Subject: Station to press bushes into shafts, two a year

We integrate assembly lines, and one customer needs a floor-standing Cartesian assembly station inside a guarded cell. It takes a shaft, carries it to a vertical working line, clamps it upright and presses home a flanged bush already started in its top. Expect two stations a year.

The shaft is 44 h9, 330 mm long and at most 5 kg, with two 52 mm collars near its upper end and 1 mm chamfers on both ends. The bush has a 24 mm bore and stands 10 mm proud. Our robot hands shafts over upright, left of the press and 1.4 to 1.6 m above the floor, and takes finished ones from the working line from the front. One joint may take 12 s, robot time apart.

The press must hold 1300 N, and the force of every joint must be recorded. We'll change tooling later: up to 10 kg on the press, on an ISO 9409-1-50-4-M6 face, and up to 10 kg on the clamping station.

The hall is dry. The station must stay within 3.1 m wide, 1.35 m deep and 3.8 m high in every position, stand on 1.3 x 1.3 m of floor, and weigh under 1000 kg. We supply 400 V three-phase with 1300 W for the station, air at 6 bar, and the control cabinet. The emergency stop is category 1. Nothing may fall or let go of a shaft when power or air fails.

This is a middle-priced machine. You are a contract machine builder: we won't pay for tooling made for this job, and your shop can't machine a frame this size in one piece.

---

## What the joint asks for

The bush needs a straight push of 1300 N. I let the drive peak at 3000 N and size the load path for that. The robot needs the front open, the shaft comes from the left, and the press needs the space above the shaft. So the press stands over the working line, a lift with the clamp comes from below, and a transfer beam passes between them.

## Four choices that set the layout

| Choice | Taken | Rejected, and why |
|---|---|---|
| Frame | Two side columns, a rear column and an overhanging head | The rear column alone: 3000 N x 0.74 m bends the 400 x 100 x 5 tube until the press line opens by about 1 mm. Front posts would narrow the robot's approach |
| Transfer | The beam travels and its runner blocks stand still | A fixed beam long enough to bring a gripper hanging under it to the line would lie in the press tool's path |
| Press drive | Servo and ball screw | An air cylinder gives the force, but can't slow at a chosen height before it meets the bush |
| Lift | Air cylinder onto a steel stop | A screw drive adds a motor for a move between two fixed ends |

With three columns, the peak pulls the side pair with 3000 x 740/380 = 5.8 kN and pushes the rear one down with 2.8 kN at its top. Below the lift's shelf, the rear one carries 5.8 kN. The side columns are 180 x 100 x 5 tube.

With the beam home, its end is 240 mm left of the line. When it crosses, its rails pass over 100 mm below the raised punch.

## Handing over a shaft without letting it drop

The shaft hangs by its lower collar in a tongue. A hoist raises the tongue until a sprung cone centres the bush, and four fingers close at 45° under the upper collar. The weight then hangs on the collar, not on friction. The vertical motion belongs to the feeder because a vertical axis on the gripper would load the overhanging beam.

The fixture's top plate is open to the left, so the shaft enters sideways. The lift then rises 200 mm, clamps the shaft and sinks.

## What each axis needs and gets

Moving masses are estimates.

| Axis | Needs | Gets |
|---|---|---|
| Press, 650 mm | 1300 N, 498 mm down | 2π x 2.4 N m / 0.010 m = 1508 N before losses, rated 1300; 500 mm/s |
| Transfer, 570 mm | 30 kg x 4 m/s² = 120 N | 11 N m / 0.0239 m = 460 N, rated 450 |
| Hoist, 85 mm | 60 kg x 9.81 = 590 N | 1400 N at 18 mm/s |
| Feeder, 200 mm | Friction and inertia | 245 N |
| Lift, 200 mm | 70 kg x 9.81 = 690 N | 3117 mm² x 0.6 MPa = 1870 N |
| Jaws, 15 mm | Hold the shaft upright | 410 N each |
| Fingers, 15 mm | Stay under the collar | 2 x 113 mm² x 0.3 MPa = 68 N each |

The transfer belt runs at 500 N a run. That loads the gearbox with 1000 N, against 2200 N allowed.

## Where the press force goes

The lift cylinder draws the fixture down onto a bolt in a 40 mm anvil post, so the cylinder never carries the press. The post stands 445 mm behind the working line. At 1300 N, and without the fixture's own weight, the tipping moment is 1300 x 0.445 + 1680 x 0.065 = 688 N m. Runner blocks 395 mm apart in height take it with about 870 N each, or 1.8 kN at the 3000 N peak.

A 40 mm ram tube pushes the tool, and two 25 mm rods in ball bushings stop it turning. A 5 kN load cell sits directly above the punch rod.

## Making two without special tooling

| Pieces | Material | Process and what it asks |
|---|---|---|
| Columns, base and head beams | S235 | Sawn tube, welded, painted; holes vent the closed tubes |
| Pads, ribs, bracket and hoist plates | S235 | Laser cut or sawn; 0.5 mm ground off the seats only |
| Deck, screw support, tool holder | S235 | Sawn stock, bored or slotted, blackened |
| Beam, gripper and feeder plates, fixture cheeks, webs, carriage | 6061-T6 | Routed plate, anodised except webs and carriage; rounded inside corners |
| Bearing blocks, coupling housings, yoke, gripper arms | 6061-T6 | Milled; housings and yoke anodised |
| Tongue, chain arm | S355 | Laser cut and bent |
| Nest, punch, mandrel, jaw pads, fingers | 42CrMo4 | Turned or milled; hardening where they wear isn't in the model yet and must be specified |
| Anvil post, centring ring, nut holder | C45 | Turned, blackened |
| Ram tube, guide rods, lock rod | Hardened shaft steel | Cut from ground stock |
| Press profile | 6063-T6 | Stock extrusion, ends milled |
| Panels | DC01 | Laser cut and folded |

No single clamping has to cover the frame. Fitters align the bolted units, ream the dowel holes through both pieces and drive the dowels.

## Bought parts kept few

All nine profile rails and eighteen blocks are size 20. Press and hoist use the same bearing block, coupling housing, coupling and pair of 7202 bearings. Motors, cylinders, belt, valves and sensors are catalogue parts.

## Lines to the moving units

Cable chains serve press, transfer and feeder. Hoses and leads to the lift hang in a bight sized for its stroke. Everything starts at a junction box and a valve plate on the back of the rear column. Two panels and a side arm bolt to the right column.

## Assembly and service

Weld and grind the frame units, bolt them together, align and dowel. Then fit the lift, transfer, hoist with feeder, press, and finally panels and lines. Fixture, beam and feeder are built on the bench. With the ram up, the ball nut's grease nipple faces the breather hole in the profile. A cover on the tool holder opens to oil the punch rod.

## When power or air fails

At an emergency stop, the drives brake first, then lose torque. Brakes hold press, transfer and hoist. A spring-applied lock grips a separate rod on the lift with 2000 N, and check valves keep fingers and jaws shut. While the lift sinks, air above its piston adds 1680 N to up to 785 N of weight. Until that air has vented, the lock is too weak: it needs a stronger type, or the down stroke a regulator.

## Check against the order

At 6 bar the fingers would close with 135 N each, and their guides would see an estimated 18.6 N m of their 20. That is too little in hand where a shaft hangs, so a regulator under the gripper's valve gives the fingers 3 bar. Their guides then see 68 N x 0.138 m = 9.4 N m, and about 5 N m more from the shaft's weight and the mandrel's spring, to be tested. The fingers may close more slowly for it.

| Target | Verdict |
|---|---|
| Two a year, no special tooling, no whole-frame machining | Met |
| Shaft and bush | Met by size: 44.15 mm nest, 52.4 mm collar pocket, 498 mm to the seated bush within 650. I assumed the collars' heights, a 45° underside on the upper one and a 3 mm bush flange; please confirm |
| 1300 N held | Met: 1508 N x 0.9 in the ball screw = 1357 N, 3000 N at peak; seating to be tested |
| Force recorded | Load cell fitted; recording in your cabinet to be tested |
| 12 s a joint | Planned moves add up to 9.1 s; to be tested |
| Handover at 1.4 to 1.6 m | Met: collar seat at 1.42 to 1.50 m over the hoist's travel |
| Unloading from the front | Met: the shaft must rise 227 mm to clear the top plate, and 486 mm is free above it |
| 10 kg on press and clamping station, ISO face | Press met: its brake holds 2π x 3.2 N m / 0.010 m = 2010 N, ram, present tool and 10 kg more weigh about 340 N. Lift drive met: 80 kg x 9.81 = 785 N of 1870 N. Lift lock not met yet, see above |
| 3.1 x 1.35 x 3.8 m | Met: 2.80 x 1.20 x 3.41 m, feeder fully back |
| 1.3 x 1.3 m of floor | Met: 1.18 x 1.09 m |
| Under 1000 kg | Estimated 820 kg; to be weighed |
| 400 V, 1300 W, 6 bar | Motors total 1240 W and never all run together; draw to be measured |
| Category 1 stop, nothing falls | Provided for, except the lock on a sinking lift; to be tested |
| Dry hall | Met: paint, anodising, zinc and blackening suit it; bare steel must be kept oiled |
| Middle price | Not costed; to be done before release |

Weak spots still open:

- The nest dips under load because the stop is 445 mm behind it. A post below the nest would need a much longer shelf. The dip must be worked out before we build.
- Only the controller keeps press, transfer and lift out of each other's way. A hard-wired interlock must be added.
- The beam is about 80 mm above the raised tongue, so the robot must hold the shaft below its collars. It must also bring it in from the right, where the tongue's slot is open. Can your robot do both?
- The hoist is slow: its rise is the longest step, at 2.3 s.

design.py (build123d, millimetres) builds the pieces and their assembly, and ends with product, the parts list, where each made piece names the folder of its shop programs. Its other words: bodies: what moves as one, the first standing still; joins: how the copies of a body hold; joints: a tree, each at 0 in the pose drawn; stops: copies that meet at the end of a range; couples: gears, screws, belts and cables; springs: their two ends; cables: drawn only; order: each copy with the way it comes from, and how far; show: about six seconds of the product at work; stands: false if it is held, hung or bolted down; mounted: what a wall, door or bench holds; bends: pressed aside as the other moves; yearly: how many are made in a year; spec: the ratings, loads, sizes and flows of such a product; drives: what moves each axis; tools: tool points with their payload; unit: two parts of one bought reducer or screw; tolerances: datums, sizes and fits that matter, by piece. Part 1 of 5:

FILE: design.py
"""Pedestal Cartesian assembly station: press, transfer beam with gripper, feeder on a hoist, lift with clamp."""
import math
from collections import defaultdict
from contextlib import contextmanager

from build123d import *


# ---------------------------------------------------------------- standards and layout words

PITCH = {3: 0.5, 4: 0.7, 5: 0.8, 6: 1, 8: 1.25, 10: 1.5, 12: 1.75}  # ISO 261, coarse
CLEARANCE = {3: 3.4, 4: 4.5, 5: 5.5, 6: 6.6, 8: 9, 10: 11, 12: 13.5}  # ISO 273, medium
HEAD = {3: 5.5, 4: 7, 5: 8.5, 6: 10, 8: 13, 10: 16, 12: 18}  # ISO 4762
KEY = {3: 2.5, 4: 3, 5: 4, 6: 5, 8: 6, 10: 8, 12: 10}
COUNTERBORE = {4: 8, 5: 10, 6: 11, 8: 15, 10: 18, 12: 20}  # DIN 974-1
LEAD_IN = 0.5
PLAY, OVERSIZE, DOWEL_TIGHT = 0.05, 0.04, 0.02  # of a slip fit, of a pressed bush or ring, and of a dowel in the piece that keeps it
SPARE_THREAD = 3  # beyond a screw's tip, in bought units
PISTON_H = 10
WASHER_D, WASHER_BORE, WASHER_T = 17, 6.4, 3  # DIN 7349, M6
DOWEL_D, DOWEL_L, DOWEL_PROUD = 8, 20, 8  # ISO 2338

WAY = {"+x": Vector(1, 0, 0), "-x": Vector(-1, 0, 0), "+y": Vector(0, 1, 0), "-y": Vector(0, -1, 0), "+z": Vector(0, 0, 1), "-z": Vector(0, 0, -1)}
FACING = {"+x": Rot(0, 90, 0), "-x": Rot(0, -90, 0), "+y": Rot(-90, 0, 0), "-y": Rot(90, 0, 0), "+z": Rot(0, 0, 0), "-z": Rot(180, 0, 0)}
BELOW = (Align.CENTER, Align.CENTER, Align.MAX)
SIDES = (-1, 1)
HERE = Location()


def about(middle, size):
    return middle - size / 2, middle + size / 2


def run(start, size):
    return start, start + size


def frame(origin, along, up):
    return Plane(origin, x_dir=WAY[along], z_dir=WAY[up]).location


def spots(way, level, points):
    """Places on the face at level that looks along way; a point is (y, z), (x, z) or (x, y)."""
    k = "xyz".index(way[1])
    return [Pos(*point[:k], level, *point[k:]) * FACING[way] for point in points]


def grid(way, level, us, vs):
    return spots(way, level, [(u, v) for u in us for v in vs])


def circle(centre, d, count=4, start=0):
    return [centre * Rot(0, 0, start + 360 * k / count) * Pos(d / 2, 0, 0) for k in range(count)]


def square(centre, side):
    return [centre * spot for spot in grid("+z", 0, about(0, side), about(0, side))]


class Zone:
    """The room that a piece takes in the station. The piece's own origin is the middle of it."""

    def __init__(self, xs, ys, zs):
        self.xs, self.ys, self.zs = sorted(xs), sorted(ys), sorted(zs)
        (self.x0, self.x1), (self.y0, self.y1), (self.z0, self.z1) = self.xs, self.ys, self.zs
        self.x, self.y, self.z = sum(xs) / 2, sum(ys) / 2, sum(zs) / 2
        self.size = self.dx, self.dy, self.dz = self.x1 - self.x0, self.y1 - self.y0, self.z1 - self.z0
        self.place = Pos(self.x, self.y, self.z)

    def at(self, x=None, y=None, z=None):
        """The place of a copy whose middle lies elsewhere."""
        return Pos(self.x if x is None else x, self.y if y is None else y, self.z if z is None else z)

    def both(self):
        """The places of the copies left and right of the station's middle."""
        return [self.at(x=side * abs(self.x)) for side in SIDES]

    def plane(self, axis):
        """The piece's mid plane across an axis, dimensioned from the station's datum."""
        plane, origin = {"x": (Plane.YZ, (0, -self.y, -self.z)), "y": (Plane.XZ, (-self.x, 0, -self.z)), "z": (Plane.XY, (-self.x, -self.y, 0))}[axis]
        return Plane(origin, x_dir=plane.x_dir, z_dir=plane.z_dir)


class Screws:
    """A set of cap screws. Their seats lie on the tapped face and look toward the heads; sunk is the counterbore's depth."""

    def __init__(self, d, length, seats, through, sunk=0):
        self.d, self.length, self.seats, self.through, self.sunk = d, length, seats, through, sunk
        self.grip = through - sunk
        self.bite = length - self.grip

    def moved(self, *moves):
        return Screws(self.d, self.length, [move * seat for move in moves for seat in self.seats], self.through, self.sunk)


# ---------------------------------------------------------------- sizes

WORK_Y = -420  # the vertical working line stands at x = 0
PAD_T = 15
SKIM = 0.5  # ground off each welded seat, so that columns stand square and rails lie flat
SEAT_T, FLANGE_T = PAD_T - SKIM, 20 - SKIM

# The workpiece is a shaft 44 h9 of 5 kg at most, with two collars. The tongue carries the lower one in a pocket; the fingers close under
# the upper one, whose underside slants as they do. A flanged bush comes started in its top, 10 proud, and the punch seats it
PART_R, PART_L, COLLAR_D = 22, 330, 52
PART_BUSH_BORE, PART_BUSH_FLANGE_T = 24, 3

# Profile rail and runner block, size 20 (ISO 12090-1)
RAIL_W, RAIL_H, RAIL_PITCH, RAIL_SUNK = 20, 17.5, 60, 8.5
BLOCK_L, BLOCK_W, GUIDE_H, BLOCK_GAP, BLOCK_HOLES, BLOCK_THREAD = 77.5, 44, 30, 4.6, (36, 32), 7.5
LONG_RAIL, FEEDER_RAIL, HOIST_RAIL, CLAMP_RAIL = 1000, 460, 340, 200
RAIL_PIN_D, RAIL_PIN_L, RAIL_PIN_PROUD = 6, 12, 4


def rail_screws(length, rails=(HERE,)):
    count = int((length - RAIL_W) // RAIL_PITCH) + 1
    return Screws(5, 16, [Pos((k - (count - 1) / 2) * RAIL_PITCH, 0, 0) for k in range(count)], RAIL_H, RAIL_SUNK).moved(*rails)


def rail_pins(length, rail):
    """Two datum pins beside a master rail. Its mate is lined up by running the carriage along it."""
    return [rail * Pos(u, (RAIL_W + RAIL_PIN_D) / 2, 0) for u in about(0, length - 100)]


def block_screws(blocks, through, length=None):
    length = length or (16 if through < 20 else 20)
    seats = grid("+z", GUIDE_H, about(0, BLOCK_HOLES[0]), about(0, BLOCK_HOLES[1]))
    return Screws(5, length, seats, through, through + 6 - length).moved(*blocks)


BLOCK_PATTERN = block_screws([HERE], 10)

# Base
COLUMN_X, COLUMN_Y, REAR_Y = 380, -60, 320
TUBE_WALL = 5
FOOT = Zone((300, 590), run(-557, 110), (0, 12))
BASE_BEAM = Zone(about(COLUMN_X, 180), (-552, 532), run(FOOT.z1, 80))
BASE_CAP = Zone(BASE_BEAM.xs, run(BASE_BEAM.y0, -5), BASE_BEAM.zs)
BASE_CROSS, REAR_CROSS = (Zone(about(0, 2 * BASE_BEAM.x0), about(y, 200), BASE_BEAM.zs) for y in (-380, 330))
FOOT_RIB = Zone((BASE_BEAM.x1, FOOT.x1 - 5), run(FOOT.y1 - 6, -10), (FOOT.z1, BASE_BEAM.z1 - 10))
ANCHOR_X, ANCHOR_D = 545, 18
BASE_PAD = Zone(about(COLUMN_X, 160), about(COLUMN_Y, 200), run(BASE_BEAM.z1, SEAT_T))
REAR_PAD = Zone(about(0, 440), about(REAR_Y, 200), BASE_PAD.zs)

# Head
HEAD_BEAM = Zone((210, 470), (-617, 317), (2270, 2450))
LEFT_HEAD_BEAM = Zone([-x for x in HEAD_BEAM.xs], HEAD_BEAM.ys, HEAD_BEAM.zs)
HEAD_FRONT = Zone(about(0, 2 * HEAD_BEAM.x1), run(HEAD_BEAM.y0, -8), HEAD_BEAM.zs)
HEAD_CAP = Zone(HEAD_BEAM.xs, run(HEAD_BEAM.y1, 8), HEAD_BEAM.zs)
HEAD_CROSS = Zone(about(0, 2 * HEAD_BEAM.x0), run(HEAD_BEAM.y1 - 7, -100), HEAD_BEAM.zs)
NOTCH_TOP, NOTCH_BOTTOM, NOTCH_Z = 390, 130, 2345
HEAD_PAD = Zone(about(COLUMN_X, 150), (-480, 50), run(HEAD_BEAM.z0, -SEAT_T))
LEDGE = Zone(run(HEAD_BEAM.x0, -40), (-610, 0), run(HEAD_BEAM.z0 + 32, -SEAT_T))
DECK = Zone(about(0, 400), LEDGE.ys, run(LEDGE.z1, 20))
DECK_SCREWS = Screws(8, 30, grid("+z", DECK.z0, [LEDGE.x - 4], [LEDGE.y + k * 180 for k in (-1.5, -0.5, 0.5, 1.5)]), DECK.dz)
DECK_DOWEL = Pos(LEDGE.x - 4, LEDGE.y - 180, DECK.z0)
OTHER_LEDGE = Pos(0, 2 * LEDGE.y, 0) * Rot(0, 0, 180)

# Columns
COLUMN_FOOT = Zone(about(COLUMN_X, 200), BASE_PAD.ys, run(BASE_PAD.z1, FLANGE_T))
COLUMN_CAP = Zone(about(COLUMN_X, 190), HEAD_PAD.ys, run(HEAD_PAD.z0, -FLANGE_T))
COLUMN = Zone(about(COLUMN_X, 180), about(COLUMN_Y, 100), (COLUMN_FOOT.z1, COLUMN_CAP.z0))
LEFT_COLUMN = Zone(about(-COLUMN_X, COLUMN.dx), COLUMN.ys, COLUMN.zs)
REAR_COLUMN = Zone(about(0, 400), about(REAR_Y, 100), COLUMN.zs)
REAR_FLANGE = Zone(REAR_PAD.xs, REAR_PAD.ys, COLUMN_FOOT.zs)
REAR_RIB = Zone(about(50, 12), run(REAR_COLUMN.y0, -45), run(REAR_FLANGE.z1, 135))
GUSSET = Zone(about(COLUMN_X, 12), (COLUMN_CAP.y0, COLUMN.y0), (1950, COLUMN.z1))
GUSSET_TIP, GUSSET_LEG, GUSSET_KNEE, GUSSET_R = 25, 75, 2100, 70
VENT_D = 10
TO_LEFT = Pos(-2 * COLUMN_X, 0, 0)
TO_TOP = REAR_COLUMN.place * Rot(0, 180, 0) * REAR_COLUMN.place.inverse()
FLANGE_ROWS, FLANGE_SUNK = 155, 12.5
FOOT_SCREWS = Screws(12, 20, grid("+z", BASE_PAD.z1, about(COLUMN_X, 120), about(COLUMN_Y, FLANGE_ROWS)), FLANGE_T, FLANGE_SUNK)
FOOT_DOWELS = grid("+z", BASE_PAD.z1, [COLUMN_X], about(COLUMN_Y, FLANGE_ROWS))
REAR_SCREWS = Screws(12, 20, grid("+z", REAR_PAD.z1, (-180, 0, 180), about(REAR_Y, FLANGE_ROWS)), FLANGE_T, FLANGE_SUNK)
REAR_DOWELS = grid("+z", REAR_PAD.z1, about(0, 260), [REAR_Y - FLANGE_ROWS / 2])
CAP_SCREWS = Screws(12, 20, grid("-z", HEAD_PAD.z0, about(COLUMN_X, 110), (-440, -160, 20)), FLANGE_T, FLANGE_SUNK)
CAP_DOWELS = grid("-z", HEAD_PAD.z0, [COLUMN_X], [20]) + grid("-z", HEAD_PAD.z0, [COLUMN_X + 55], [-300])

# Screw drive, shared by press and hoist: z = 0 is the bearing block's seat, +z toward the motor
PROFILE_W, PROFILE_BORE, TIE_SQUARE = 75, 63, 56.5  # ISO 15552, size 63
BEARING_BLOCK_H, HOUSING_W, HOUSING_H, HOUSING_BORE, HOUSING_SPIGOT = 40, 80, 70, 44, 3
BLOCK_SPIGOT, PROFILE_SPIGOT = 3, PROFILE_BORE - 0.3  # pilots in the extruded bore; the bearing block is screwed tight with the nut run up to it
THRUST_D, THRUST_OD, THRUST_W = 15, 35, 22  # two 7202 back to back
THRUST_SHOULDER = 29
THRUST_Z = BEARING_BLOCK_H - HOUSING_SPIGOT - THRUST_W
CLAMP_GAP = 0.2  # the housing's spigot bears on the outer rings before its face meets the block
MOTOR_Z = BEARING_BLOCK_H + HOUSING_H
MOTOR_PILOT, MOTOR_CIRCLE, MOTOR_SHAFT, MOTOR_SHAFT_L, MOTOR_FLANGE_T = 70, 90, 19, 35, 8  # 80 mm servo flange
ROTOR_D, ROTOR_Z = 42, (20, 90)
LOCK_NUT_D, LOCK_NUT_H = 25, 8
COUPLING_D, COUPLING_L, COUPLING_Z, COUPLING_HUB, COUPLING_SLIT = 40, 48, 50, 16, 1.5
JOURNAL_D, JOURNAL_END = 12, 69
SCREW_D, BALL_LEAD, HOIST_LEAD = 20, 10, 4
NUT_D, NUT_L, NUT_FLANGE, NUT_FLANGE_T, NUT_CIRCLE = 36, 45, 58, 10, 47  # DIN 69051-5, with four of its six holes
BLOCK_SCREWS = Screws(8, 30, square(HERE, TIE_SQUARE), BEARING_BLOCK_H, 25)
HOUSING_SCREWS = Screws(5, 70, circle(Pos(0, 0, BEARING_BLOCK_H), 57), HOUSING_H, 10)
MOTOR_SCREWS = Screws(6, 20, circle(Pos(0, 0, MOTOR_Z), MOTOR_CIRCLE, start=45), MOTOR_FLANGE_T)
COUPLING_SCREWS = Screws(4, 16, grid("+y", -COUPLING_SLIT / 2, [13.5], about(COUPLING_Z + COUPLING_L / 2, 32)), 8)
NUT_SCREWS = Screws(6, 20, circle(HERE, NUT_CIRCLE, start=45), NUT_FLANGE_T)

# Press
PRESS_STROKE = 650
PROFILE = Zone(about(0, PROFILE_W), about(WORK_Y, PROFILE_W), (DECK.z1, 3105))
PRESS_DRIVE = Pos(0, WORK_Y, PROFILE.z1)
SERVO_L, SERVO_SEAMS, PLUG_XS, PLUG_Y, PLUG_Z = 190, (24, 115), (-13, 13), 66, 95
PROFILE_SCREWS = Screws(8, 30, square(Pos(0, WORK_Y, DECK.z1) * FACING["-z"], TIE_SQUARE), DECK.dz, 9)
GUIDE_BLOCK = Zone(about(0, 70), about(WORK_Y, 240), run(DECK.z0, -140))
GUIDE_SCREWS = Screws(8, 35, grid("+z", DECK.z0, about(0, 48), about(WORK_Y, 108)), DECK.dz)
RAM_D, RAM_WALL, RAM_THREAD, RAM_THREAD_PITCH, RAM_STUD_L = 40, 5, 32, 2, 26  # hollow precision shaft, ground h6 and chromed
RAM_PILOT, RAM_PILOT_L, RAM_RELIEF = 34, 6, 4
RAM_BUSH_D, RAM_BUSH_L = 44, 40  # it centres the guide block on the deck, and the centring ring shuts it in
RAM_BUSH_IN_DECK = 15
CENTRING_H = 8  # half in the deck and half in the profile's bore
CENTRING_PROFILE = [(PROFILE_SPIGOT - 2 * LEAD_IN, CENTRING_H), (PROFILE_SPIGOT, CENTRING_H - LEAD_IN), (PROFILE_SPIGOT, CENTRING_H / 2), (PROFILE_BORE - PLAY, CENTRING_H / 2 - LEAD_IN)]
RING_D, RING_H, RING_Z = 58, 20, DECK.z1 + CENTRING_H / 2
HOLDER_D, HOLDER_H = 61, 45
TAPE_GROOVE, TAPE_W, TAPE_Z = 58, 9.7, 23  # guide tape 2.5 thick, which runs in the profile's bore
HOLDER_Z = RING_Z + RING_H + PRESS_STROKE
BALL_NUT = Pos(0, WORK_Y, HOLDER_Z + HOLDER_H)
MAGNET_D, MAGNET_H, MAGNET_Z = 8, 4, 15  # for the limit switches
MAGNET_SEAT = Pos(HOLDER_D / 2, 0, MAGNET_Z) * FACING["+x"]
BALL_SCREW_L = 790
STEADY_D, STEADY_BORE, STEADY_H, STEADY_CHAMFER = 29.5, 6.2, 12, 2  # carries the screw's far end in the ram tube, against whirling
STEADY_SCREW = Screws(6, 25, [PRESS_DRIVE * Pos(0, 0, -BALL_SCREW_L) * FACING["-z"]], STEADY_H + WASHER_T)
ROD_D, ROD_L, ROD_YS, ROD_SEAT = 25, 1070, about(WORK_Y, 180), 5
BUSHING_D, BUSHING_L = 40, 58  # ISO 10285, two to a rod
NIPPLE_D, NIPPLE_L, NIPPLE_FLATS = 6, 5.5, 7  # DIN 71412, M6
NIPPLES = grid("-x", GUIDE_BLOCK.x0, ROD_YS, about(GUIDE_BLOCK.z1 - BUSHING_L, BUSHING_L))
YOKE = Zone(GUIDE_BLOCK.xs, about(WORK_Y, 250), run(GUIDE_BLOCK.z0 - RING_H, -30))
PLUG_H = 10
PLUG_PROFILE = [(ROD_D - PLAY - 1, -ROD_SEAT), (ROD_D - PLAY, LEAD_IN - ROD_SEAT), (ROD_D - PLAY, 1), (RAM_D - 1, 1), (RAM_D - 1, PLUG_H)]
RAM_L = HOLDER_Z - YOKE.z1 - PLUG_H
ROD_SCREWS = Screws(10, 30, grid("-z", YOKE.z1 - ROD_SEAT, [0], ROD_YS), YOKE.dz - ROD_SEAT, 11)
RAM_SCREW = Screws(10, 30, grid("-z", YOKE.z1 - ROD_SEAT, [0], [WORK_Y]), YOKE.dz - ROD_SEAT, 16)
TOOL_CIRCLE, TOOL_RECESS, TOOL_SPIGOT, TOOL_PIN = 50, 31.5, 4, 6  # ISO 9409-1-50-4-M6
TOOL_FACE = Pos(0, WORK_Y, YOKE.z0) * FACING["-z"]
TOOL_FLANGE = Zone(about(0, 90), about(WORK_Y, 90), run(YOKE.z0, -15))
TOOL_HOLDER = Zone(TOOL_FLANGE.xs, TOOL_FLANGE.ys, (1905, TOOL_FLANGE.z0))
TOOL_WALL, TOOL_WINDOW = 10, (22, 120)
TOOL_GUIDE = Zone(TOOL_FLANGE.xs, TOOL_FLANGE.ys, run(TOOL_HOLDER.z0, -15))
TOOL_SCREWS = Screws(6, 25, circle(TOOL_FACE, TOOL_CIRCLE, start=45), TOOL_FLANGE.dz)
TOOL_DOWEL = circle(TOOL_FACE, TOOL_CIRCLE, 1, 90)
HOLDER_TOP_SCREWS, HOLDER_END_SCREWS = (Screws(5, 25, grid(way, z, about(0, TOOL_HOLDER.dx - TOOL_WALL), about(WORK_Y, 40)), TOOL_FLANGE.dz) for way, z in (("+z", TOOL_HOLDER.z1), ("-z", TOOL_HOLDER.z0)))
CELL_D, CELL_H, CELL_STUD, CELL_STUD_L = 36, 60, 12, 12
PUNCH_D, PUNCH_Z, PUNCH_SEAT, PUNCH_BUSH_D = 54, 1834, 6, 28
PUNCH_H, PILOT_D, PILOT_L = TOOL_GUIDE.z0 - 2 - PUNCH_Z, PART_BUSH_BORE - 0.3, 12  # the pilot finds the bush before the face presses it
PUNCH_PROFILE = [(PILOT_D - 4, -PILOT_L), (PILOT_D, 4 - PILOT_L), (PILOT_D, 0), (PUNCH_D - 2, 0), (PUNCH_D, 1), (PUNCH_D, PUNCH_H)]
PUNCH_ROD_Z = PUNCH_Z + PUNCH_H - PUNCH_SEAT
PUNCH_ROD_L = TOOL_FLANGE.z0 - CELL_H - PUNCH_ROD_Z
PUNCH_SCREW = Screws(8, 35, grid("-z", PUNCH_ROD_Z, [0], [WORK_Y]), PUNCH_H - PUNCH_SEAT + PILOT_L, 40)
TOOL_COVER = Zone(about(0, 40), run(TOOL_HOLDER.y0, -2), about(1974, 134))
TOOL_COVER_WINDOW = 90
TOOL_COVER_SCREWS = Screws(5, 10, grid("-y", TOOL_HOLDER.y0, [0], about(TOOL_COVER.z, 118)), TOOL_COVER.dy)
PRESS_DUCT = Zone(about(0, 40), run(PROFILE.y1, 30), (DECK.z1 + 90, PROFILE.z1 + 35))
DUCT_WALL = 2
PRESS_DUCT_SCREWS = Screws(4, 8, grid("+y", PROFILE.y1, [0], (PRESS_DUCT.z0 + 30, PROFILE.z1 - 30)), DUCT_WALL + 0.5)
LIMIT_LEAD = 5  # each switch senses the magnet through the wall, and trips so far before the buffer
LIMIT_SWITCH = Zone(run(PROFILE.x1, 7), about(WORK_Y, 10), about(HOLDER_Z + MAGNET_Z - LIMIT_LEAD, 30))
LIMIT_SCREW = Screws(4, 12, grid("+x", PROFILE.x1, [WORK_Y], [LIMIT_SWITCH.z + 8]), LIMIT_SWITCH.dx)
LIMIT_MOVES = (HERE, Pos(0, 0, 2 * LIMIT_LEAD - PRESS_STROKE))
# The breather vents the profile. With the ram fully up, its hole faces the ball nut's flush nipple and takes the grease gun's needle
BREATHER_D, BREATHER_L, BREATHER_FLATS = 8, 5.5, 12
BREATHER = BALL_NUT * Pos(PROFILE.x1, 0, NUT_FLANGE_T / 2) * FACING["+x"]
TOMMY_D = 5  # cross holes to tighten ram plug and punch rod

# Press chain: it stands astride the notch, and its front run travels with the yoke
CHAIN_FLOOR, CHAIN_END, CHAIN_SHEET, CHAIN_ARM_SLOT, CHAIN_ARM_R = 4, 50, 6, 18, 10
CHAIN_CLAMP, CELL_LEAD_D = (4, 16), 5  # the strain relief in each end link
SMALL_CHAIN_W, SMALL_CHAIN_H, SMALL_CHAIN_R, SMALL_CHAIN_PITCH = 50, 25, 40, 45
CHAIN_ARM = Zone(about(0, SMALL_CHAIN_W), (-640, YOKE.y0 + 18), (YOKE.z1, 2325))
CHAIN_ARM_WINDOW = (CHAIN_ARM.z0 + 30, CHAIN_ARM.z1 - CHAIN_END - 5)
CHAIN_POST = Zone(CHAIN_ARM.xs, (CHAIN_ARM.y0 + 2 * SMALL_CHAIN_R - SMALL_CHAIN_H - CHAIN_SHEET, -535), run(DECK.z1, 63))
PRESS_CHAIN_Z = 2715  # the fixed run is longer than half the stroke
PRESS_CHAIN = frame((0, CHAIN_ARM.y0 - SMALL_CHAIN_H / 2 + SMALL_CHAIN_R, PRESS_CHAIN_Z), "-z", "+x")
PRESS_CHAIN_RUNS = (PRESS_CHAIN_Z - CHAIN_ARM.z1, PRESS_CHAIN_Z - CHAIN_POST.z1)
CHAIN_ARM_SCREWS = Screws(5, 12, grid("+z", YOKE.z1, about(0, 30), [YOKE.y0 + 9]), CHAIN_SHEET)
CHAIN_POST_SCREWS = Screws(5, 12, grid("+z", DECK.z1, about(0, 30), [CHAIN_POST.y1 - 9]), CHAIN_SHEET)
ARM_LINK_SCREWS = Screws(5, 10, grid("-y", CHAIN_ARM.y0, about(0, 28), [CHAIN_ARM.z1 - CHAIN_END / 2]), CHAIN_FLOOR)
POST_LINK_SCREWS = Screws(5, 10, grid("+y", CHAIN_POST.y0 + CHAIN_SHEET, about(0, 28), [CHAIN_POST.z1 - CHAIN_END / 2]), CHAIN_FLOOR)

# Ribbed bracket on the left column
BRACKET_PAD = Zone(about(-COLUMN_X, 150), run(COLUMN.y0, -SEAT_T), (1750, 1935))
BRACKET_FLOOR = Zone((-700, -240), (-475, BRACKET_PAD.y0), run(1718, 12 - SKIM))
BRACKET_BACK = Zone(BRACKET_FLOOR.xs, run(BRACKET_PAD.y0, SKIM - 12), run(BRACKET_FLOOR.z1, 210))
BRACKET_RIB = Zone(run(BRACKET_FLOOR.x0, 10), (BRACKET_FLOOR.y0, BRACKET_BACK.y0), BRACKET_BACK.zs)
RIB_XS = (BRACKET_RIB.x, BRACKET_FLOOR.x, BRACKET_FLOOR.x1 - BRACKET_RIB.dx / 2)
RIB_NOSE, RIB_CROWN = 42, 25
RIB_WINDOW = [(-160, 1780, 8), (-335, 1780, 8), (-160, 1875, 8)]
BACK_WINDOWS = [((-630, -515), (1790, 1890)), ((-410, -350), (1820, 1885))]
SLING_HOLES = ((-613, -515), [1915])
BRACKET_LIP = Zone((BRACKET_RIB.x1, BRACKET_FLOOR.x - BRACKET_RIB.dx / 2), run(BRACKET_FLOOR.y0, 8), run(BRACKET_FLOOR.z1, 35))
BRACKET_SCREWS = Screws(12, 25, grid("-y", BRACKET_PAD.y0, about(BRACKET_PAD.x, 106), about(BRACKET_PAD.z, 140)), BRACKET_BACK.dy)
BRACKET_DOWELS = grid("-y", BRACKET_PAD.y0, about(BRACKET_PAD.x, 106), [BRACKET_PAD.z])

# Transfer beam
TRANSFER_STROKE, TRANSFER_OVERTRAVEL = 560, 10
BEAM_YS = (-440, -320)
BEAM_PLATE = Zone(run(BRACKET_FLOOR.x1, -LONG_RAIL), about(BEAM_YS[0], 20), (1583, BRACKET_FLOOR.z0 - GUIDE_H))
BEAM_Y, BEAM_INSIDE = sum(BEAM_YS) / 2, (BEAM_PLATE.y1, BEAM_YS[1] - BEAM_PLATE.dy / 2)
BEAM_STEP_X, BEAM_STEP_Z = -625, 1615
BEAM_HOLE_D, BEAM_HOLE_Z, BEAM_HOLE_XS = 50, 1630, [-1090 + 90 * k for k in range(5)]
BEAM_SLOT, BEAM_SLOT_AT = (104, 14), (-534, BEAM_HOLE_Z)
BEAM_RAILS = [frame((BEAM_PLATE.x, y, BEAM_PLATE.z1), "+x", "+z") for y in BEAM_YS]
BEAM_BLOCKS = [frame((x, y, BEAM_PLATE.z1), "+x", "+z") for y in BEAM_YS for x in (-630, -295)]
BEAM_BLOCK_SCREWS = block_screws(BEAM_BLOCKS, BRACKET_FLOOR.dz)
SPACER_XS = (-1143, -645, -252)
BEAM_SPACER = Zone(about(SPACER_XS[0], 15), BEAM_INSIDE, about(BEAM_HOLE_Z, 60))
TENSION_BAR = Zone(about(SPACER_XS[2], 20), BEAM_INSIDE, run(BEAM_PLATE.z1, -60))
PULLEY_X, IDLER_X = -1080, -330
DRIVE_PLATE = Zone(about(PULLEY_X, 100), BEAM_INSIDE, (1643, 1658))
IDLER_LUG = Zone(run(IDLER_X + 32, 20), BEAM_INSIDE, (DRIVE_PLATE.z1, BEAM_PLATE.z1))  # the screw pulls it in line with the belt, so the idler stays upright
IDLER_PLATE = Zone((IDLER_X - 35, IDLER_LUG.x1), BEAM_INSIDE, DRIVE_PLATE.zs)
TENSION_TRAVEL = 12  # slack enough to lift the belt over the flanges


def side_screws(points, sunk=6.5):
    """Screws through the front and through the rear beam plate."""
    front, rear = (spots(way, y, points) for way, y in zip(("-y", "+y"), BEAM_INSIDE))
    return [Screws(6, 25 if sunk else 30, front, BEAM_PLATE.dy, sunk), Screws(6, 30, rear, BEAM_PLATE.dy)]


SPACER_SCREWS = [side_screws([(x, z) for z in about(BEAM_SPACER.z, 40)]) for x in SPACER_XS[:2]]
TENSION_BAR_SCREWS = side_screws([(TENSION_BAR.x, z) for z in about(TENSION_BAR.z - 8, 24)])
DRIVE_PLATE_SCREWS = side_screws([(x, DRIVE_PLATE.z) for x in about(PULLEY_X, 80)])
IDLER_PLATE_SCREWS = side_screws([(x, IDLER_PLATE.z) for x in about(IDLER_X + 12, 24)], sunk=0)

# Belt drive, AT5 (ISO 17396)
BELT_PITCH, PULLEY_TEETH, PULLEY_D, PULLEY_RIM, PULLEY_H, PULLEY_FLANGE = 5, 30, 46.5, 52, 31, 2
BELT_W, BELT_T = 25, 1.5  # tensioned to 500 N a run
PULLEY_Z = DRIVE_PLATE.z1 + 4
BELT_Z = PULLEY_Z + PULLEY_H / 2
TENSION_SCREW = Screws(6, 50, grid("+x", IDLER_LUG.x1, [BEAM_Y], [BELT_Z]), TENSION_BAR.x1 - IDLER_LUG.x1)
GEARBOX = Pos(PULLEY_X, BEAM_Y, DRIVE_PLATE.z0)
GEARBOX_W, GEARBOX_PILOT, GEARBOX_SHAFT, GEARBOX_COLLAR, GEARBOX_KEY, GEARMOTOR_L = 60, 50, 16, 20, 5, 285
GEARBOX_CIRCLE, GEARBOX_PILOT_H = 70, 18  # the long pilot holds the outer tapered roller bearing, right under the pulley
END_WASHER_D, END_WASHER_T = 22, 2  # DIN 440, M6
GEARBOX_SCREWS = Screws(5, 16, circle(GEARBOX, GEARBOX_CIRCLE, start=45), DRIVE_PLATE.dz, 6)
PULLEY_SCREW = Screws(6, 16, grid("+z", PULLEY_Z + PULLEY_H - 1, [PULLEY_X], [BEAM_Y]), 1 + END_WASHER_T)
IDLER_BORE, IDLER_OD, IDLER_W, IDLER_SHOULDER = 12, 32, 15.9, 7.5  # bearing 3201
IDLER_SEAT = IDLER_OD - 0.02  # the middle of N7, for a turning outer ring; the circlip keeps it in
CIRCLIP_GROOVE, CIRCLIP_T = 33.7, 1.2  # DIN 472
CIRCLIP_SPAN = run(IDLER_SHOULDER + IDLER_W, CIRCLIP_T + 0.1)
IDLER_BEARING_Z = PULLEY_Z + IDLER_SHOULDER
AXLE_D, AXLE_SPIGOT, AXLE_FOOT, AXLE_FOOT_H = 16, 3, 38, 6
AXLE_SHOULDER = IDLER_BEARING_Z - IDLER_PLATE.z1 + AXLE_SPIGOT
AXLE_L = AXLE_SHOULDER + IDLER_W - 0.4
AXLE_PROFILE = [(IDLER_BORE - 1, AXLE_L), (IDLER_BORE, AXLE_L - LEAD_IN), (IDLER_BORE, AXLE_SHOULDER), (AXLE_D, AXLE_SHOULDER),
                (AXLE_D, AXLE_FOOT_H), (AXLE_FOOT - PLAY, AXLE_FOOT_H), (AXLE_FOOT - PLAY, 0)]
AXLE_SCREW = Screws(6, 40, grid("+z", IDLER_PLATE.z1, [IDLER_X], [BEAM_Y]), IDLER_BEARING_Z + IDLER_W + WASHER_T - IDLER_PLATE.z1)
BELT_ANCHOR = Zone(about(-430, 60), run(BEAM_Y + PULLEY_D / 2, -25), (DRIVE_PLATE.z1 + 4, BRACKET_FLOOR.z0))
BELT_CLAMP = Zone(BELT_ANCHOR.xs, run(BELT_ANCHOR.y1, 12), (BELT_ANCHOR.z0, BELT_ANCHOR.z1 - 4))
CLAMP_HEEL = 8
GROOVE_W, GROOVE_DEPTH, GROOVE_COUNT, GROOVE_L = 2.5, 1.2, 11, 28.5  # the tip and height of an AT5 tooth
GROOVE_FLANK = 30  # the tooth has 25
BELT_CLAMP_SCREWS = Screws(5, 20, grid("+y", BELT_ANCHOR.y1, about(BELT_ANCHOR.x, 16), [BELT_Z + BELT_W / 2 + 5]), BELT_CLAMP.dy)
ANCHOR_SCREWS = Screws(6, 25, grid("+z", BELT_ANCHOR.z1, about(BELT_ANCHOR.x, 42), [BELT_ANCHOR.y]), BRACKET_FLOOR.dz)

# Transfer stops, home switch and limit switches
BUFFER_D, BUFFER_L, BUFFER_STUD, BUFFER_STUD_L = 16, 30, 6, 10
DOG = Zone(about(-1055, 16), run(BEAM_PLATE.y0, -30), about(BEAM_HOLE_Z - 17, 60))
STOP_W, STOP_EAR = 60, 12
BEAM_STOP = Zone(about(DOG.x1 + BUFFER_L + TRANSFER_STROKE + STOP_W / 2, 104), run(BRACKET_FLOOR.y0, 15), (1622, BRACKET_FLOOR.z0))
END_DOG = Pos(BEAM_STOP.x + STOP_W / 2 + TRANSFER_OVERTRAVEL + BUFFER_L - DOG.x0, 0, 34)
DOG_SCREWS = Screws(6, 40, grid("-y", BEAM_PLATE.y0, [DOG.x], (DOG.z - 22, DOG.z + 10)), DOG.dy)
BUFFER_SEAT = Pos(DOG.x, BEAM_STOP.y, DOG.z + 20)
BEAM_STOP_SCREWS = Screws(6, 20, grid("-z", BEAM_STOP.z1, about(BEAM_STOP.x, 86), [BEAM_STOP.y + 1]), STOP_EAR)
FLAG = Zone(about(-775, 16), run(BEAM_PLATE.y0, -3), about(BEAM_HOLE_Z, 64))
FLAG_SCREWS = Screws(4, 12, grid("-y", BEAM_PLATE.y0, [FLAG.x], about(FLAG.z, 50)), FLAG.dy)
SENSOR_D, SENSOR_L, SENSOR_GAP = 12, 50, 2  # M12 x 1 (IEC 60947-5-2)
SENSOR_NUT_FLATS, SENSOR_NUT_H = 17, 4
BEAM_SENSOR = Pos(BEAM_STOP.x, FLAG.y0 - SENSOR_GAP, FLAG.z + 10) * FACING["-y"]
LIMIT_XS, LIMIT_Z = about(BEAM_STOP.x, 28), 1674
BEAM_LIMITS = grid("-y", FLAG.y0 - SENSOR_GAP, LIMIT_XS, [LIMIT_Z])
LIMIT_FLAG = Zone(run(LIMIT_XS[1] + TRANSFER_OVERTRAVEL - LIMIT_LEAD, 46), FLAG.ys, about(LIMIT_Z, 24))
LIMIT_FLAG_SCREWS = Screws(4, 12, grid("-y", BEAM_PLATE.y0, [LIMIT_FLAG.x1 - 10], about(LIMIT_Z, 12)), LIMIT_FLAG.dy)  # the heads stay off the switch when the buffer gives
LIMIT_FLAG_MOVES = (HERE, Pos(LIMIT_FLAG.x0 + LIMIT_XS[0] - TRANSFER_STROKE + LIMIT_LEAD, 0, 2 * LIMIT_Z) * Rot(0, 180, 0))

# Gripper; a finger's sizes count from the gripper's upright axis, with x outward
GRIPPER_X, FINGER_STROKE, FINGER_SLANT = -385, 15, 45
FINGER_RESERVE = 1.5  # the tips meet the workpiece 2 mm before the pistons bottom
GRIPPER_PLATE = Zone(about(GRIPPER_X, 170), (WORK_Y - 85, BEAM_YS[1] + BEAM_PLATE.dy / 2), run(BEAM_STEP_Z, -12))
GRIPPER_SCREWS = Screws(6, 25, grid("-z", BEAM_STEP_Z, about(GRIPPER_X, 146), BEAM_YS), GRIPPER_PLATE.dz)
QUARTERS = [Pos(GRIPPER_X, WORK_Y, 0) * Rot(0, 0, 90 * k) for k in range(4)]
FINGER = Zone((PART_R - FINGER_RESERVE, 132), about(0, 8), (1509, 1552))
FINGER_TIP_H = 12
MINI_W, MINI_T, MINI_L, MINI_BORE, MINI_ROD, MINI_RODS, MINI_HEAD = 30, 24, 76, 12, 6, 15, 12
MINI_TABLE_T, MINI_TABLE_L, MINI_RAIL = 13, 76, (8, 12)  # the table runs in a size 12 ball guide along the body
MINI = Pos(156, FINGER.y1 + MINI_T / 2, 1574) * Rot(0, 180 + FINGER_SLANT, 0)  # +z is the way its rods run out
MINI_HEAD_Z = MINI_L / 2 + 1 + FINGER_STROKE + MINI_HEAD / 2
GRIPPER_ARM = Zone((42, 190), run(FINGER.y1 + MINI_T, 12), (1560, GRIPPER_PLATE.z0))
ARM_SCREWS = Screws(5, 16, grid("+z", GRIPPER_ARM.z1, (51, 75), [GRIPPER_ARM.y]), GRIPPER_PLATE.dz, 6)
MINI_SCREWS = Screws(5, 20, square(Pos(0, MINI_T / 2, -15) * FACING["+y"], 18), GRIPPER_ARM.dy).moved(MINI)
FINGER_SCREWS = Screws(5, 16, grid("-y", -MINI_T / 2, about(0, MINI_RODS), [MINI_HEAD_Z]), FINGER.dy).moved(MINI)
# The mandrel slides on a post, and its spring keeps the cone in the bush however far that stands out
MANDREL_D, MANDREL_L, MANDREL_TIP, MANDREL_TRAVEL, MANDREL_VENT = 38, 70, 16, 6, 4
MANDREL_SEAT = Pos(GRIPPER_X, WORK_Y, GRIPPER_PLATE.z0)
SPRING_WIRE, SPRING_D, SPRING_TURNS, SPRING_L, SPRING_FREE = 2, 24, 5, 25, 40
POST_D, POST_L, POST_SPIGOT, POST_SPIGOT_L = 20, 52, 12, GRIPPER_PLATE.dz - 1
POST_PROFILE = [(POST_SPIGOT - 1, POST_SPIGOT_L), (POST_SPIGOT - PLAY, POST_SPIGOT_L - LEAD_IN), (POST_SPIGOT - PLAY, 0), (POST_D - PLAY, 0)]
CROSS_PIN_D, CROSS_PIN_L, CROSS_PIN_Z = 4, 36, -39
MANDREL_PROFILE = [(MANDREL_TIP, -MANDREL_L), (MANDREL_D, 20 - MANDREL_L), (MANDREL_D, -SPRING_L)]
MANDREL_FLOOR = -POST_L - MANDREL_TRAVEL - 1
POST_SCREW = Screws(6, 16, [MANDREL_SEAT * Pos(0, 0, POST_SPIGOT_L)], 1 + WASHER_T)
DISTRIBUTOR = Zone(about(-535, 90), run(GRIPPER_PLATE.y1, 20), about(1645, 30))
DISTRIBUTOR_SCREWS = Screws(5, 25, grid("+y", DISTRIBUTOR.y0, about(DISTRIBUTOR.x, 74), [DISTRIBUTOR.z + 6]), DISTRIBUTOR.dy, 5)

# Transfer chain
CHAIN_W, CHAIN_H, CHAIN_R, CHAIN_PITCH = 90, 45, 92.5, 62
UPPER_CHAIN_X, UPPER_CHAIN_Y, UPPER_CHAIN_Z = -1175, -245, 1709
UPPER_CHAIN = frame((UPPER_CHAIN_X, UPPER_CHAIN_Y, UPPER_CHAIN_Z), "+x", "-y")
CHAIN_BLOCK = Zone(run(BRACKET_RIB.x0, -140), about(UPPER_CHAIN_Y, CHAIN_W), run(UPPER_CHAIN_Z + CHAIN_R - CHAIN_H / 2, -45))
CHAIN_BLOCK_SCREWS = Screws(8, 25, grid("+x", CHAIN_BLOCK.x1, about(CHAIN_BLOCK.y, 60), [CHAIN_BLOCK.z]), BRACKET_RIB.dx)
CHAIN_CHEEK = Zone(run(CHAIN_BLOCK.x0, 100), run(CHAIN_BLOCK.y0, -3), run(CHAIN_BLOCK.z0, 55))  # lines up the chain's end link
CHAIN_CHEEK_SCREWS = Screws(5, 12, grid("-y", CHAIN_BLOCK.y0, about(-766, 30), [CHAIN_BLOCK.z0 + 10]), CHAIN_CHEEK.dy)
CABLE_CLAMP = Zone(run(CHAIN_BLOCK.x0 + CHAIN_END + 5, 45), CHAIN_BLOCK.ys, run(CHAIN_BLOCK.z1, 60))
CABLE_CLAMP_SCREWS = Screws(5, 70, grid("+z", CHAIN_BLOCK.z1, [CABLE_CLAMP.x], about(CABLE_CLAMP.y, 74)), CABLE_CLAMP.dz)
CABLE_LANES, CABLE_SIZES = (-24, -12, 0, 12, 24), (8, 7, 6, 6, 6)
INSERT = Zone(CABLE_CLAMP.xs, about(UPPER_CHAIN_Y, 62), run(CHAIN_BLOCK.z1, CHAIN_H))
INSERT_R, INSERT_LIP = 9, 3
TRAY_T = 5
CHAIN_TRAY = Zone((BEAM_PLATE.x0, -1040), (BEAM_YS[1] + BEAM_PLATE.dy / 2, CHAIN_BLOCK.y1 + 3), run(UPPER_CHAIN_Z - CHAIN_R - CHAIN_H / 2 - TRAY_T, 50))
TRAY_FLANGE, TRAY_RELIEF = 80, 18
TRAY_SCREWS = Screws(5, 12, grid("+y", CHAIN_TRAY.y0, about(CHAIN_TRAY.x0 + TRAY_FLANGE / 2, 50), [CHAIN_TRAY.z1 - 12]), TRAY_T)
UPPER_CHAIN_RUNS = (CHAIN_TRAY.x1 - CHAIN_END - UPPER_CHAIN_X, CHAIN_BLOCK.x0 - UPPER_CHAIN_X)


def link_screws(x, y, z):
    return Screws(5, 10, grid("+z", z, [x + CHAIN_END / 2], about(y, 68)), CHAIN_FLOOR)


TRAY_LINK_SCREWS = link_screws(CHAIN_TRAY.x1 - CHAIN_END, UPPER_CHAIN_Y, CHAIN_TRAY.z0 + TRAY_T)
BLOCK_LINK_SCREWS = link_screws(CHAIN_BLOCK.x0, UPPER_CHAIN_Y, CHAIN_BLOCK.z1)

# Hoist: the triangular frame, and the outrigger that carries it
HOIST_STROKE, HOIST_OVERTRAVEL = 80, 5
HOIST_X, HOIST_Y = -870, -300
HOIST_YS = about(HOIST_Y, 160)
CARRIAGE = Zone(run(-822, SEAT_T), about(HOIST_Y, 240), (1171, 1513))
TRIANGLE = Zone((-1048, CARRIAGE.x0), run(CARRIAGE.y0, 10), CARRIAGE.zs)
TRIANGLE_TOE, TRIANGLE_NOSE = 56, 12
TRIANGLE_WINDOW = [(-1000, 1497, 6), (-864, 1497, 6), (-864, 1235, 9)]
TOP_BAR = Zone(run(TRIANGLE.x0, 240), about(HOIST_YS[0], 80), run(CARRIAGE.z1, FLANGE_T))
TIE_BAR = Zone(run(TRIANGLE.x0, 10), about(HOIST_Y, CARRIAGE.dy - 2 * TRIANGLE.dy), run(CARRIAGE.z1, -12))
HOIST_PLATE = Zone(run(CARRIAGE.x1 + GUIDE_H, SEAT_T), CARRIAGE.ys, (1080, 1385))
HOIST_TAB, HOIST_TAB_Z = 140, 1165
OUTRIGGER_PAD = Zone(run(-COLUMN.x1, -SEAT_T), about(COLUMN_Y, 80), about(1285, 190))
OUTRIGGER_FLANGE = Zone(run(OUTRIGGER_PAD.x0, SKIM - 12), COLUMN.ys, OUTRIGGER_PAD.zs)
OUTRIGGER = Zone((HOIST_PLATE.x1, OUTRIGGER_FLANGE.x0), (HOIST_Y, COLUMN_Y), about(OUTRIGGER_PAD.z, 80))  # its axis runs corner to corner
OUTRIGGER_W = 50
OUTRIGGER_L, OUTRIGGER_ANGLE = math.hypot(OUTRIGGER.dx, OUTRIGGER.dy), math.degrees(math.atan2(OUTRIGGER.dy, OUTRIGGER.dx))
OUTRIGGER_SCREWS = Screws(12, 25, grid("-x", OUTRIGGER_PAD.x0, about(COLUMN_Y, 44), about(OUTRIGGER_PAD.z, 150)), OUTRIGGER_FLANGE.dx)
OUTRIGGER_DOWELS = grid("-x", OUTRIGGER_PAD.x0, [COLUMN_Y], about(OUTRIGGER_PAD.z, 150))
HOIST_RAILS = [frame((CARRIAGE.x1, y, CARRIAGE.z), "+z", "+x") for y in HOIST_YS]
HOIST_PINS = rail_pins(HOIST_RAIL, HOIST_RAILS[0])
HOIST_BLOCKS = [frame((CARRIAGE.x1, y, z), "+z", "+x") for y in HOIST_YS for z in (1220, 1355)]
HOIST_BLOCK_SCREWS = block_screws(HOIST_BLOCKS, HOIST_PLATE.dx)
SCREW_SUPPORT = Zone(run(HOIST_PLATE.x0, -135), about(HOIST_Y, 90), (1220, 1240))
SUPPORT_SCREWS = Screws(8, 30, grid("+x", HOIST_PLATE.x0, (HOIST_Y - 30, HOIST_Y, HOIST_Y + 30), [SCREW_SUPPORT.z]), HOIST_PLATE.dx)
SHORT_BUFFER_D, SHORT_BUFFER_L, SHORT_BUFFER_STUD_L = 12, 8, 8
HOIST_BUFFERS = [Pos(CARRIAGE.x, HOIST_Y, z) * FACING[way] for way, z in (("+z", SCREW_SUPPORT.z1), ("-z", SCREW_SUPPORT.z0))]
CARRIAGE_WINDOW = (about(HOIST_Y, 110), (SCREW_SUPPORT.z0 - SHORT_BUFFER_L - HOIST_OVERTRAVEL, SCREW_SUPPORT.z1 + SHORT_BUFFER_L + HOIST_STROKE))
HOIST_DRIVE = Pos(HOIST_X, HOIST_Y, SCREW_SUPPORT.z0) * FACING["-z"]
TERMINAL_BOX_R, TERMINAL_BOX_Z = 82, (22, 80)
HOIST_MOTOR_D, HOIST_MOTOR_L, LEAD_SCREW_L = 95, 155, 200
NUT_BRACKET = Zone((HOIST_X - 40, CARRIAGE.x0), about(HOIST_Y, 80), run(1375, SEAT_T))
LEAD_NUT = Pos(HOIST_X, HOIST_Y, NUT_BRACKET.z0) * FACING["-z"]
HOIST_SENSOR = Pos(CARRIAGE.x1 + SENSOR_GAP, HOIST_Y, 1110) * FACING["+x"]
# The lower limit switch sees the carriage's bottom edge, the upper one the top of its window
HOIST_LIMITS = grid("+x", CARRIAGE.x1 + SENSOR_GAP, [HOIST_Y - 45], (CARRIAGE.z0 - HOIST_STROKE + LIMIT_LEAD, CARRIAGE_WINDOW[1][1] + HOIST_OVERTRAVEL - 2))

# Feeder
FEEDER_STROKE = 200
FEEDER_PLATE = Zone((-1215, -600), about(HOIST_Y, 270), run(TOP_BAR.z1 + GUIDE_H, 10))
FEEDER_RAILS = [frame((-1075 + FEEDER_RAIL / 2, y, FEEDER_PLATE.z0), "+x", "-z") for y in HOIST_YS]
FEEDER_PINS = rail_pins(FEEDER_RAIL, FEEDER_RAILS[0])
FEEDER_BLOCKS = [frame((x, y, FEEDER_PLATE.z0), "+x", "-z") for y in HOIST_YS for x in (-1005, -885)]
FEEDER_BORE, FEEDER_ROD, FEEDER_BARREL, FEEDER_CAP, FEEDER_NOSE, FEEDER_NOSE_L = 25, 10, 27, 32, 22, 22  # ISO 6432
FEEDER_Z, FEEDER_REACH, FEEDER_CAP_L, FEEDER_L = 1541, 50, 25, FEEDER_STROKE + 70
FEEDER_CYLINDER = Pos(CARRIAGE.x0 - FEEDER_REACH, HOIST_Y, FEEDER_Z) * FACING["+x"]
SMALL_THROTTLE_D, SMALL_THROTTLE_L = 12, 16  # set to 150 mm/s with a workpiece, and 400 on the empty way back
NOSE_NUT_FLATS, NOSE_NUT_H = 27, 5
EAR_W, EAR_Z = 40, 1555
CYLINDER_FOOT = Zone(run(CARRIAGE.x0 - FEEDER_REACH, 16), about(HOIST_Y, 55), run(FEEDER_PLATE.z0, -40))
CYLINDER_FOOT_SCREWS = Screws(5, 16, grid("+z", CYLINDER_FOOT.z1, [CYLINDER_FOOT.x], about(HOIST_Y, 40)), FEEDER_PLATE.dz, 5.5)
FEEDER_ROD_SCREW = Screws(6, 25, grid("+x", CARRIAGE.x0, [HOIST_Y], [FEEDER_Z]), CARRIAGE.dx)
TONGUE = Zone((-670, -265), (WORK_Y - 60, -255), run(FEEDER_PLATE.z0, -66))
TONGUE_T, TONGUE_R, TONGUE_KNEE, TONGUE_ANGLE, TONGUE_NECK, TONGUE_SHOULDER, TONGUE_SLOT = 6, 8, -575, 45, 100, -475, 2 * PART_R + 2
TONGUE_SCREWS = Screws(6, 16, grid("-z", TONGUE.z1, (TONGUE.x0 + 12, TONGUE.x0 + 52), about(HOIST_Y, 60)), TONGUE_T)
POCKET_D, POCKET_DEPTH = COLLAR_D + 0.4, 3  # the lower collar can't leave it until the hoist sinks
POCKET = Pos(GRIPPER_X, WORK_Y, TONGUE.z0 + TONGUE_T)
TONGUE_HOLES = [POCKET * Pos(x, y, 0) for x, y in ((-55, 0), (45, -42), (45, 42))]  # hold the blade down while its pocket is milled

# Feeder chain
LOWER_CHAIN_X, LOWER_CHAIN_Y, LOWER_CHAIN_Z = -1120, -110, 1471
LOWER_CHAIN = frame((LOWER_CHAIN_X, LOWER_CHAIN_Y, LOWER_CHAIN_Z), "+x", "-y")
FEEDER_LANES, FEEDER_SIZES = (-12, 0, 12), (6, 6, 4)
CHAIN_SHELF = Zone((-1040, -920), (CARRIAGE.y1, LOWER_CHAIN_Y + CHAIN_W / 2), run(LOWER_CHAIN_Z - CHAIN_R - CHAIN_H / 2, -12))
CHAIN_GUIDE = Zone((FEEDER_PLATE.x0, -950), run(FEEDER_PLATE.y1, TRAY_T), run(FEEDER_PLATE.z1, -56))
CHAIN_DRIVER = Zone(run(-1010, CHAIN_END), (CHAIN_GUIDE.y1, CHAIN_SHELF.y1), run(LOWER_CHAIN_Z + CHAIN_R - CHAIN_H / 2, -20))
CHAIN_GUIDE_SCREWS = Screws(4, 12, grid("+y", FEEDER_PLATE.y1, [CHAIN_GUIDE.x + k * 115 for k in (-1, 0, 1)], [FEEDER_PLATE.z]), TRAY_T)
CHAIN_DRIVER_SCREWS = Screws(5, 12, grid("-y", CHAIN_DRIVER.y0, about(CHAIN_DRIVER.x, 32), [CHAIN_DRIVER.z]), TRAY_T)
LOWER_CHAIN_RUNS = (CHAIN_SHELF.x0 - LOWER_CHAIN_X, CHAIN_DRIVER.x0 - LOWER_CHAIN_X)
SHELF_LINK_SCREWS = link_screws(CHAIN_SHELF.x0, LOWER_CHAIN_Y, CHAIN_SHELF.z1)
DRIVER_LINK_SCREWS = link_screws(CHAIN_DRIVER.x0, LOWER_CHAIN_Y, CHAIN_DRIVER.z1)

# Lift: rails, shelf, anvil post, cylinder and rod lock
LIFT_STROKE, LIFT_RESERVE = 200, 5  # steel stops end the stroke, so far before the piston bottoms
RAIL_PAD = Zone(about(160, 40), run(REAR_COLUMN.y0, -SEAT_T), run(570, LONG_RAIL))
LIFT_RAILS = [frame((side * RAIL_PAD.x, RAIL_PAD.y0, RAIL_PAD.z), "+z", "-y") for side in SIDES]

LIFT_PINS = rail_pins(LONG_RAIL, LIFT_RAILS[1])
LIFT_BLOCKS = [frame((side * RAIL_PAD.x, RAIL_PAD.y0, z), "+z", "-y") for side in SIDES for z in (880, 1275)]
LIFT_PLATE = Zone(about(0, 390), run(RAIL_PAD.y0 - GUIDE_H, -30), (828, 1325))
LIFT_PLATE_HOLES = grid("-y", LIFT_PLATE.y0, (-60, 0, 60), [LIFT_PLATE.z1 - 15])
LIFT_BLOCK_SCREWS = block_screws(LIFT_BLOCKS, LIFT_PLATE.dy)
SHELF_PAD = Zone(about(0, 2 * RAIL_PAD.x0), run(REAR_COLUMN.y0, -SEAT_T), (580, 790))  # welded to both rail pads, it bridges the column's wall
BUFFER_SQUEEZE = 2
SHELF = Zone((-120, 110), (-150, SHELF_PAD.y0 - 10), run(LIFT_PLATE.z0 - BUFFER_L + BUFFER_SQUEEZE, -SEAT_T))
SHELF_FLANGE = Zone(about(0, 270), run(SHELF_PAD.y0, -FLANGE_T), run(SHELF.z0, -200))
SHELF_RIB = Zone(run(30, 10), (10, SHELF_FLANGE.y0), (SHELF_FLANGE.z0 + 10, SHELF.z0))
SHELF_RIB_NOSE = 100
SHELF_SCREW_XS = (-110, 0, 110)
SHELF_SCREWS = Screws(12, 20, grid("-y", SHELF_PAD.y0, SHELF_SCREW_XS, about(SHELF_FLANGE.z, 150)[::-1]), FLANGE_T, FLANGE_SUNK)
SHELF_DOWELS = grid("-y", SHELF_PAD.y0, SHELF_SCREW_XS[::2], [SHELF_FLANGE.z])
SHELF_BUFFERS = grid("+z", SHELF.z1, about(0, 140), [LIFT_PLATE.y])
LIFT_Y = -40
LIFT_CYLINDER = Pos(0, LIFT_Y, SHELF.z0)
LIFT_BORE, LIFT_ROD, LIFT_BOSS, LIFT_THREAD, LIFT_BARREL_L, LIFT_CAP_L, LIFT_WH = 63, 20, 45, 16, 260, 71, 37  # ISO 15552
LIFT_EXTENSION, LIFT_THREAD_L, LIFT_HEAD_L, LIFT_PISTON_Z = 40, 32, 32, 4 - LIFT_BARREL_L
LIFT_SHOULDER = SHELF.z0 + LIFT_WH + LIFT_EXTENSION + LIFT_RESERVE
ROD_NUT_FLATS, ROD_NUT_H = 24, 8  # ISO 8675, M16 x 1.5
COUPLER_Z, COUPLER_STUD_L = LIFT_SHOULDER + ROD_NUT_H, 25
LIFT_CYLINDER_SCREWS = Screws(8, 30, square(LIFT_CYLINDER, TIE_SQUARE), SHELF.dz)
THROTTLE_D, THROTTLE_L, THROTTLE_Z = 24, 35, -16  # in the G3/8 ports
LIFT_CAP = LIFT_CYLINDER * Pos(0, 0, -LIFT_BARREL_L)
LIFT_CAP_SCREWS = Screws(8, 30, square(LIFT_CAP * FACING["-z"], TIE_SQUARE), LIFT_CAP_L, LIFT_CAP_L - 15)
LOCK_X, LOCK_Y, LOCK_ROD_D, LOCK_ROD_L = -84, -115, 20, 680
ROD_LOCK = Zone(about(LOCK_X, 64), (-145, -50), run(SHELF.z1, 135))
ROD_LOCK_SCREWS = Screws(6, 25, grid("-z", SHELF.z1, about(LOCK_X, 46), about(ROD_LOCK.y, 76)), SHELF.dz)

# Lift: fixture, clamp and nest
FIXTURE_X = 72
FIXTURE_FLOOR = Zone((-102, FIXTURE_X), (-480, 50), (945, 960))
CHEEK = Zone(run(FIXTURE_X, -15), (-390, FIXTURE_FLOOR.y1), (FIXTURE_FLOOR.z1, 1215))
CHEEK_FACE_Y, CHEEK_STEP_Y, CHEEK_HEEL_Z = -260, -185, 1188
NOSE_H, NOSE_TIP_H, NOSE_SLOPE_L = 55, 22, 60  # the cheeks' noses carry the floor up to the nest
WEB = Zone(run(CHEEK.x0, -15), (-30, LIFT_PLATE.y0), (965, 1215))
WEB_SCREWS = Screws(8, 45, grid("+y", WEB.y1, [WEB.x], (WEB.z - 100, WEB.z, WEB.z + 100)), LIFT_PLATE.dy)
CHEEK_SCREWS = [Screws(8, 30, grid(way, side * WEB.x1, (-12, 32), about(WEB.z - 15, 170)), CHEEK.dx) for side, way in zip(SIDES, ("-x", "+x"))]
BRIDGE = Zone(about(0, 2 * CHEEK.x0), about(-187, 50), about(1006, 60))
STAY = Zone(BRIDGE.xs, about(-80, 20), about(1130, 60))
BRIDGE_SCREWS, STAY_SCREWS = ([Screws(6, 25, grid(way, side * CHEEK.x0, ys, about(z, 40)), CHEEK.dx) for side, way in zip(SIDES, ("-x", "+x"))] for ys, z in ((about(BRIDGE.y, 32), BRIDGE.z), ([STAY.y], STAY.z)))
STAYS = [STAY.place, STAY.at(y=-200, z=1110), STAY.at(y=-126, z=1110) * Rot(90, 0, 0), STAY.at(y=-126, z=1170)]
STAY_MOVES = [place * STAY.place.inverse() for place in STAYS]
CHEEK_DOWELS = [grid(way, side * WEB.x1, [10], about(WEB.z - 15, 170)) for side, way in zip(SIDES, ("-x", "+x"))]
FLOOR_SCREWS = Screws(6, 30, grid("-z", CHEEK.z0, [CHEEK.x], (-378, -355, -300, -240, -170, -60, 30)), FIXTURE_FLOOR.dz)
OTHER_WEB, OTHER_CHEEK = Pos(-2 * WEB.x, 0, 0), Pos(-2 * CHEEK.x, 0, 0)
# The lock rod hangs by a bush in a wide hole, so that the lock alone guides it
FLOAT_HOLE, FLOAT_D, FLOAT_FLANGE, FLOAT_FLANGE_T, FLOAT_L = 16, 14.5, 22, 4, FIXTURE_FLOOR.dz + 0.3
LOCK_ROD = Pos(LOCK_X, LOCK_Y, FIXTURE_FLOOR.z1 - FLOAT_L)
LOCK_ROD_SCREW = Screws(10, 35, [LOCK_ROD], FLOAT_L + FLOAT_FLANGE_T)
TOP_PLATE = Zone(about(0, 2 * FIXTURE_X), (-535, -60), run(CHEEK.z1, 15))
TOP_NECK, TOP_THROAT, TOP_THROAT_X = 110, 72, 30
TOP_SCREWS = Screws(6, 30, grid("+z", CHEEK.z1, [CHEEK.x], (-170, -75)), TOP_PLATE.dz)
SENSOR_POST = Zone(about(15, 30), run(TOP_PLATE.y0 + 15, 15), run(TOP_PLATE.z0, -90))
SENSOR_POST_SCREWS = Screws(5, 25, grid("+z", SENSOR_POST.z1, about(SENSOR_POST.x, 15), [SENSOR_POST.y]), TOP_PLATE.dz)
PART_SENSOR = Pos(SENSOR_POST.x, SENSOR_POST.y1 + 5, SENSOR_POST.z0 + 15) * FACING["-y"]
CLAMP_PLATE = Zone(about(0, CLAMP_RAIL), run(CHEEK_FACE_Y, -15), (1025, 1160))
CLAMP_PLATE_SCREWS = Screws(6, 20, grid("-y", CHEEK_FACE_Y, [CHEEK.x], (1064, 1082, 1150)), CLAMP_PLATE.dy, 7)
JAW_STROKE, JAW_Z, JAW_BLOCK_X = 15, 1045, 42
CLAMP_RAIL_SEAT = frame((0, CLAMP_PLATE.y0, JAW_Z), "+x", "-y")
JAW_BLOCKS = [CLAMP_RAIL_SEAT * Pos(side * JAW_BLOCK_X, 0, 0) for side in SIDES]
JAW_CARRIER = Zone(about(JAW_BLOCK_X, 60), run(CLAMP_PLATE.y0 - GUIDE_H, -70), about(JAW_Z, 50))
CARRIER_SCREWS = [block_screws([block], JAW_CARRIER.dy, 70) for block in JAW_BLOCKS]
JAW = Zone(run(JAW_CARRIER.x1, 15), (-455, -283), (1018, 1130))
JAW_BACK_Z, JAW_NOSE_Z, JAW_NECK_Y = 1085, 1052, -315
JAW_SCREWS = [Screws(6, 30, grid(way, side * JAW.x0, about(JAW_CARRIER.y, 44), about(JAW_Z, 14)), JAW.dx) for side, way in zip(SIDES, ("-x", "+x"))]
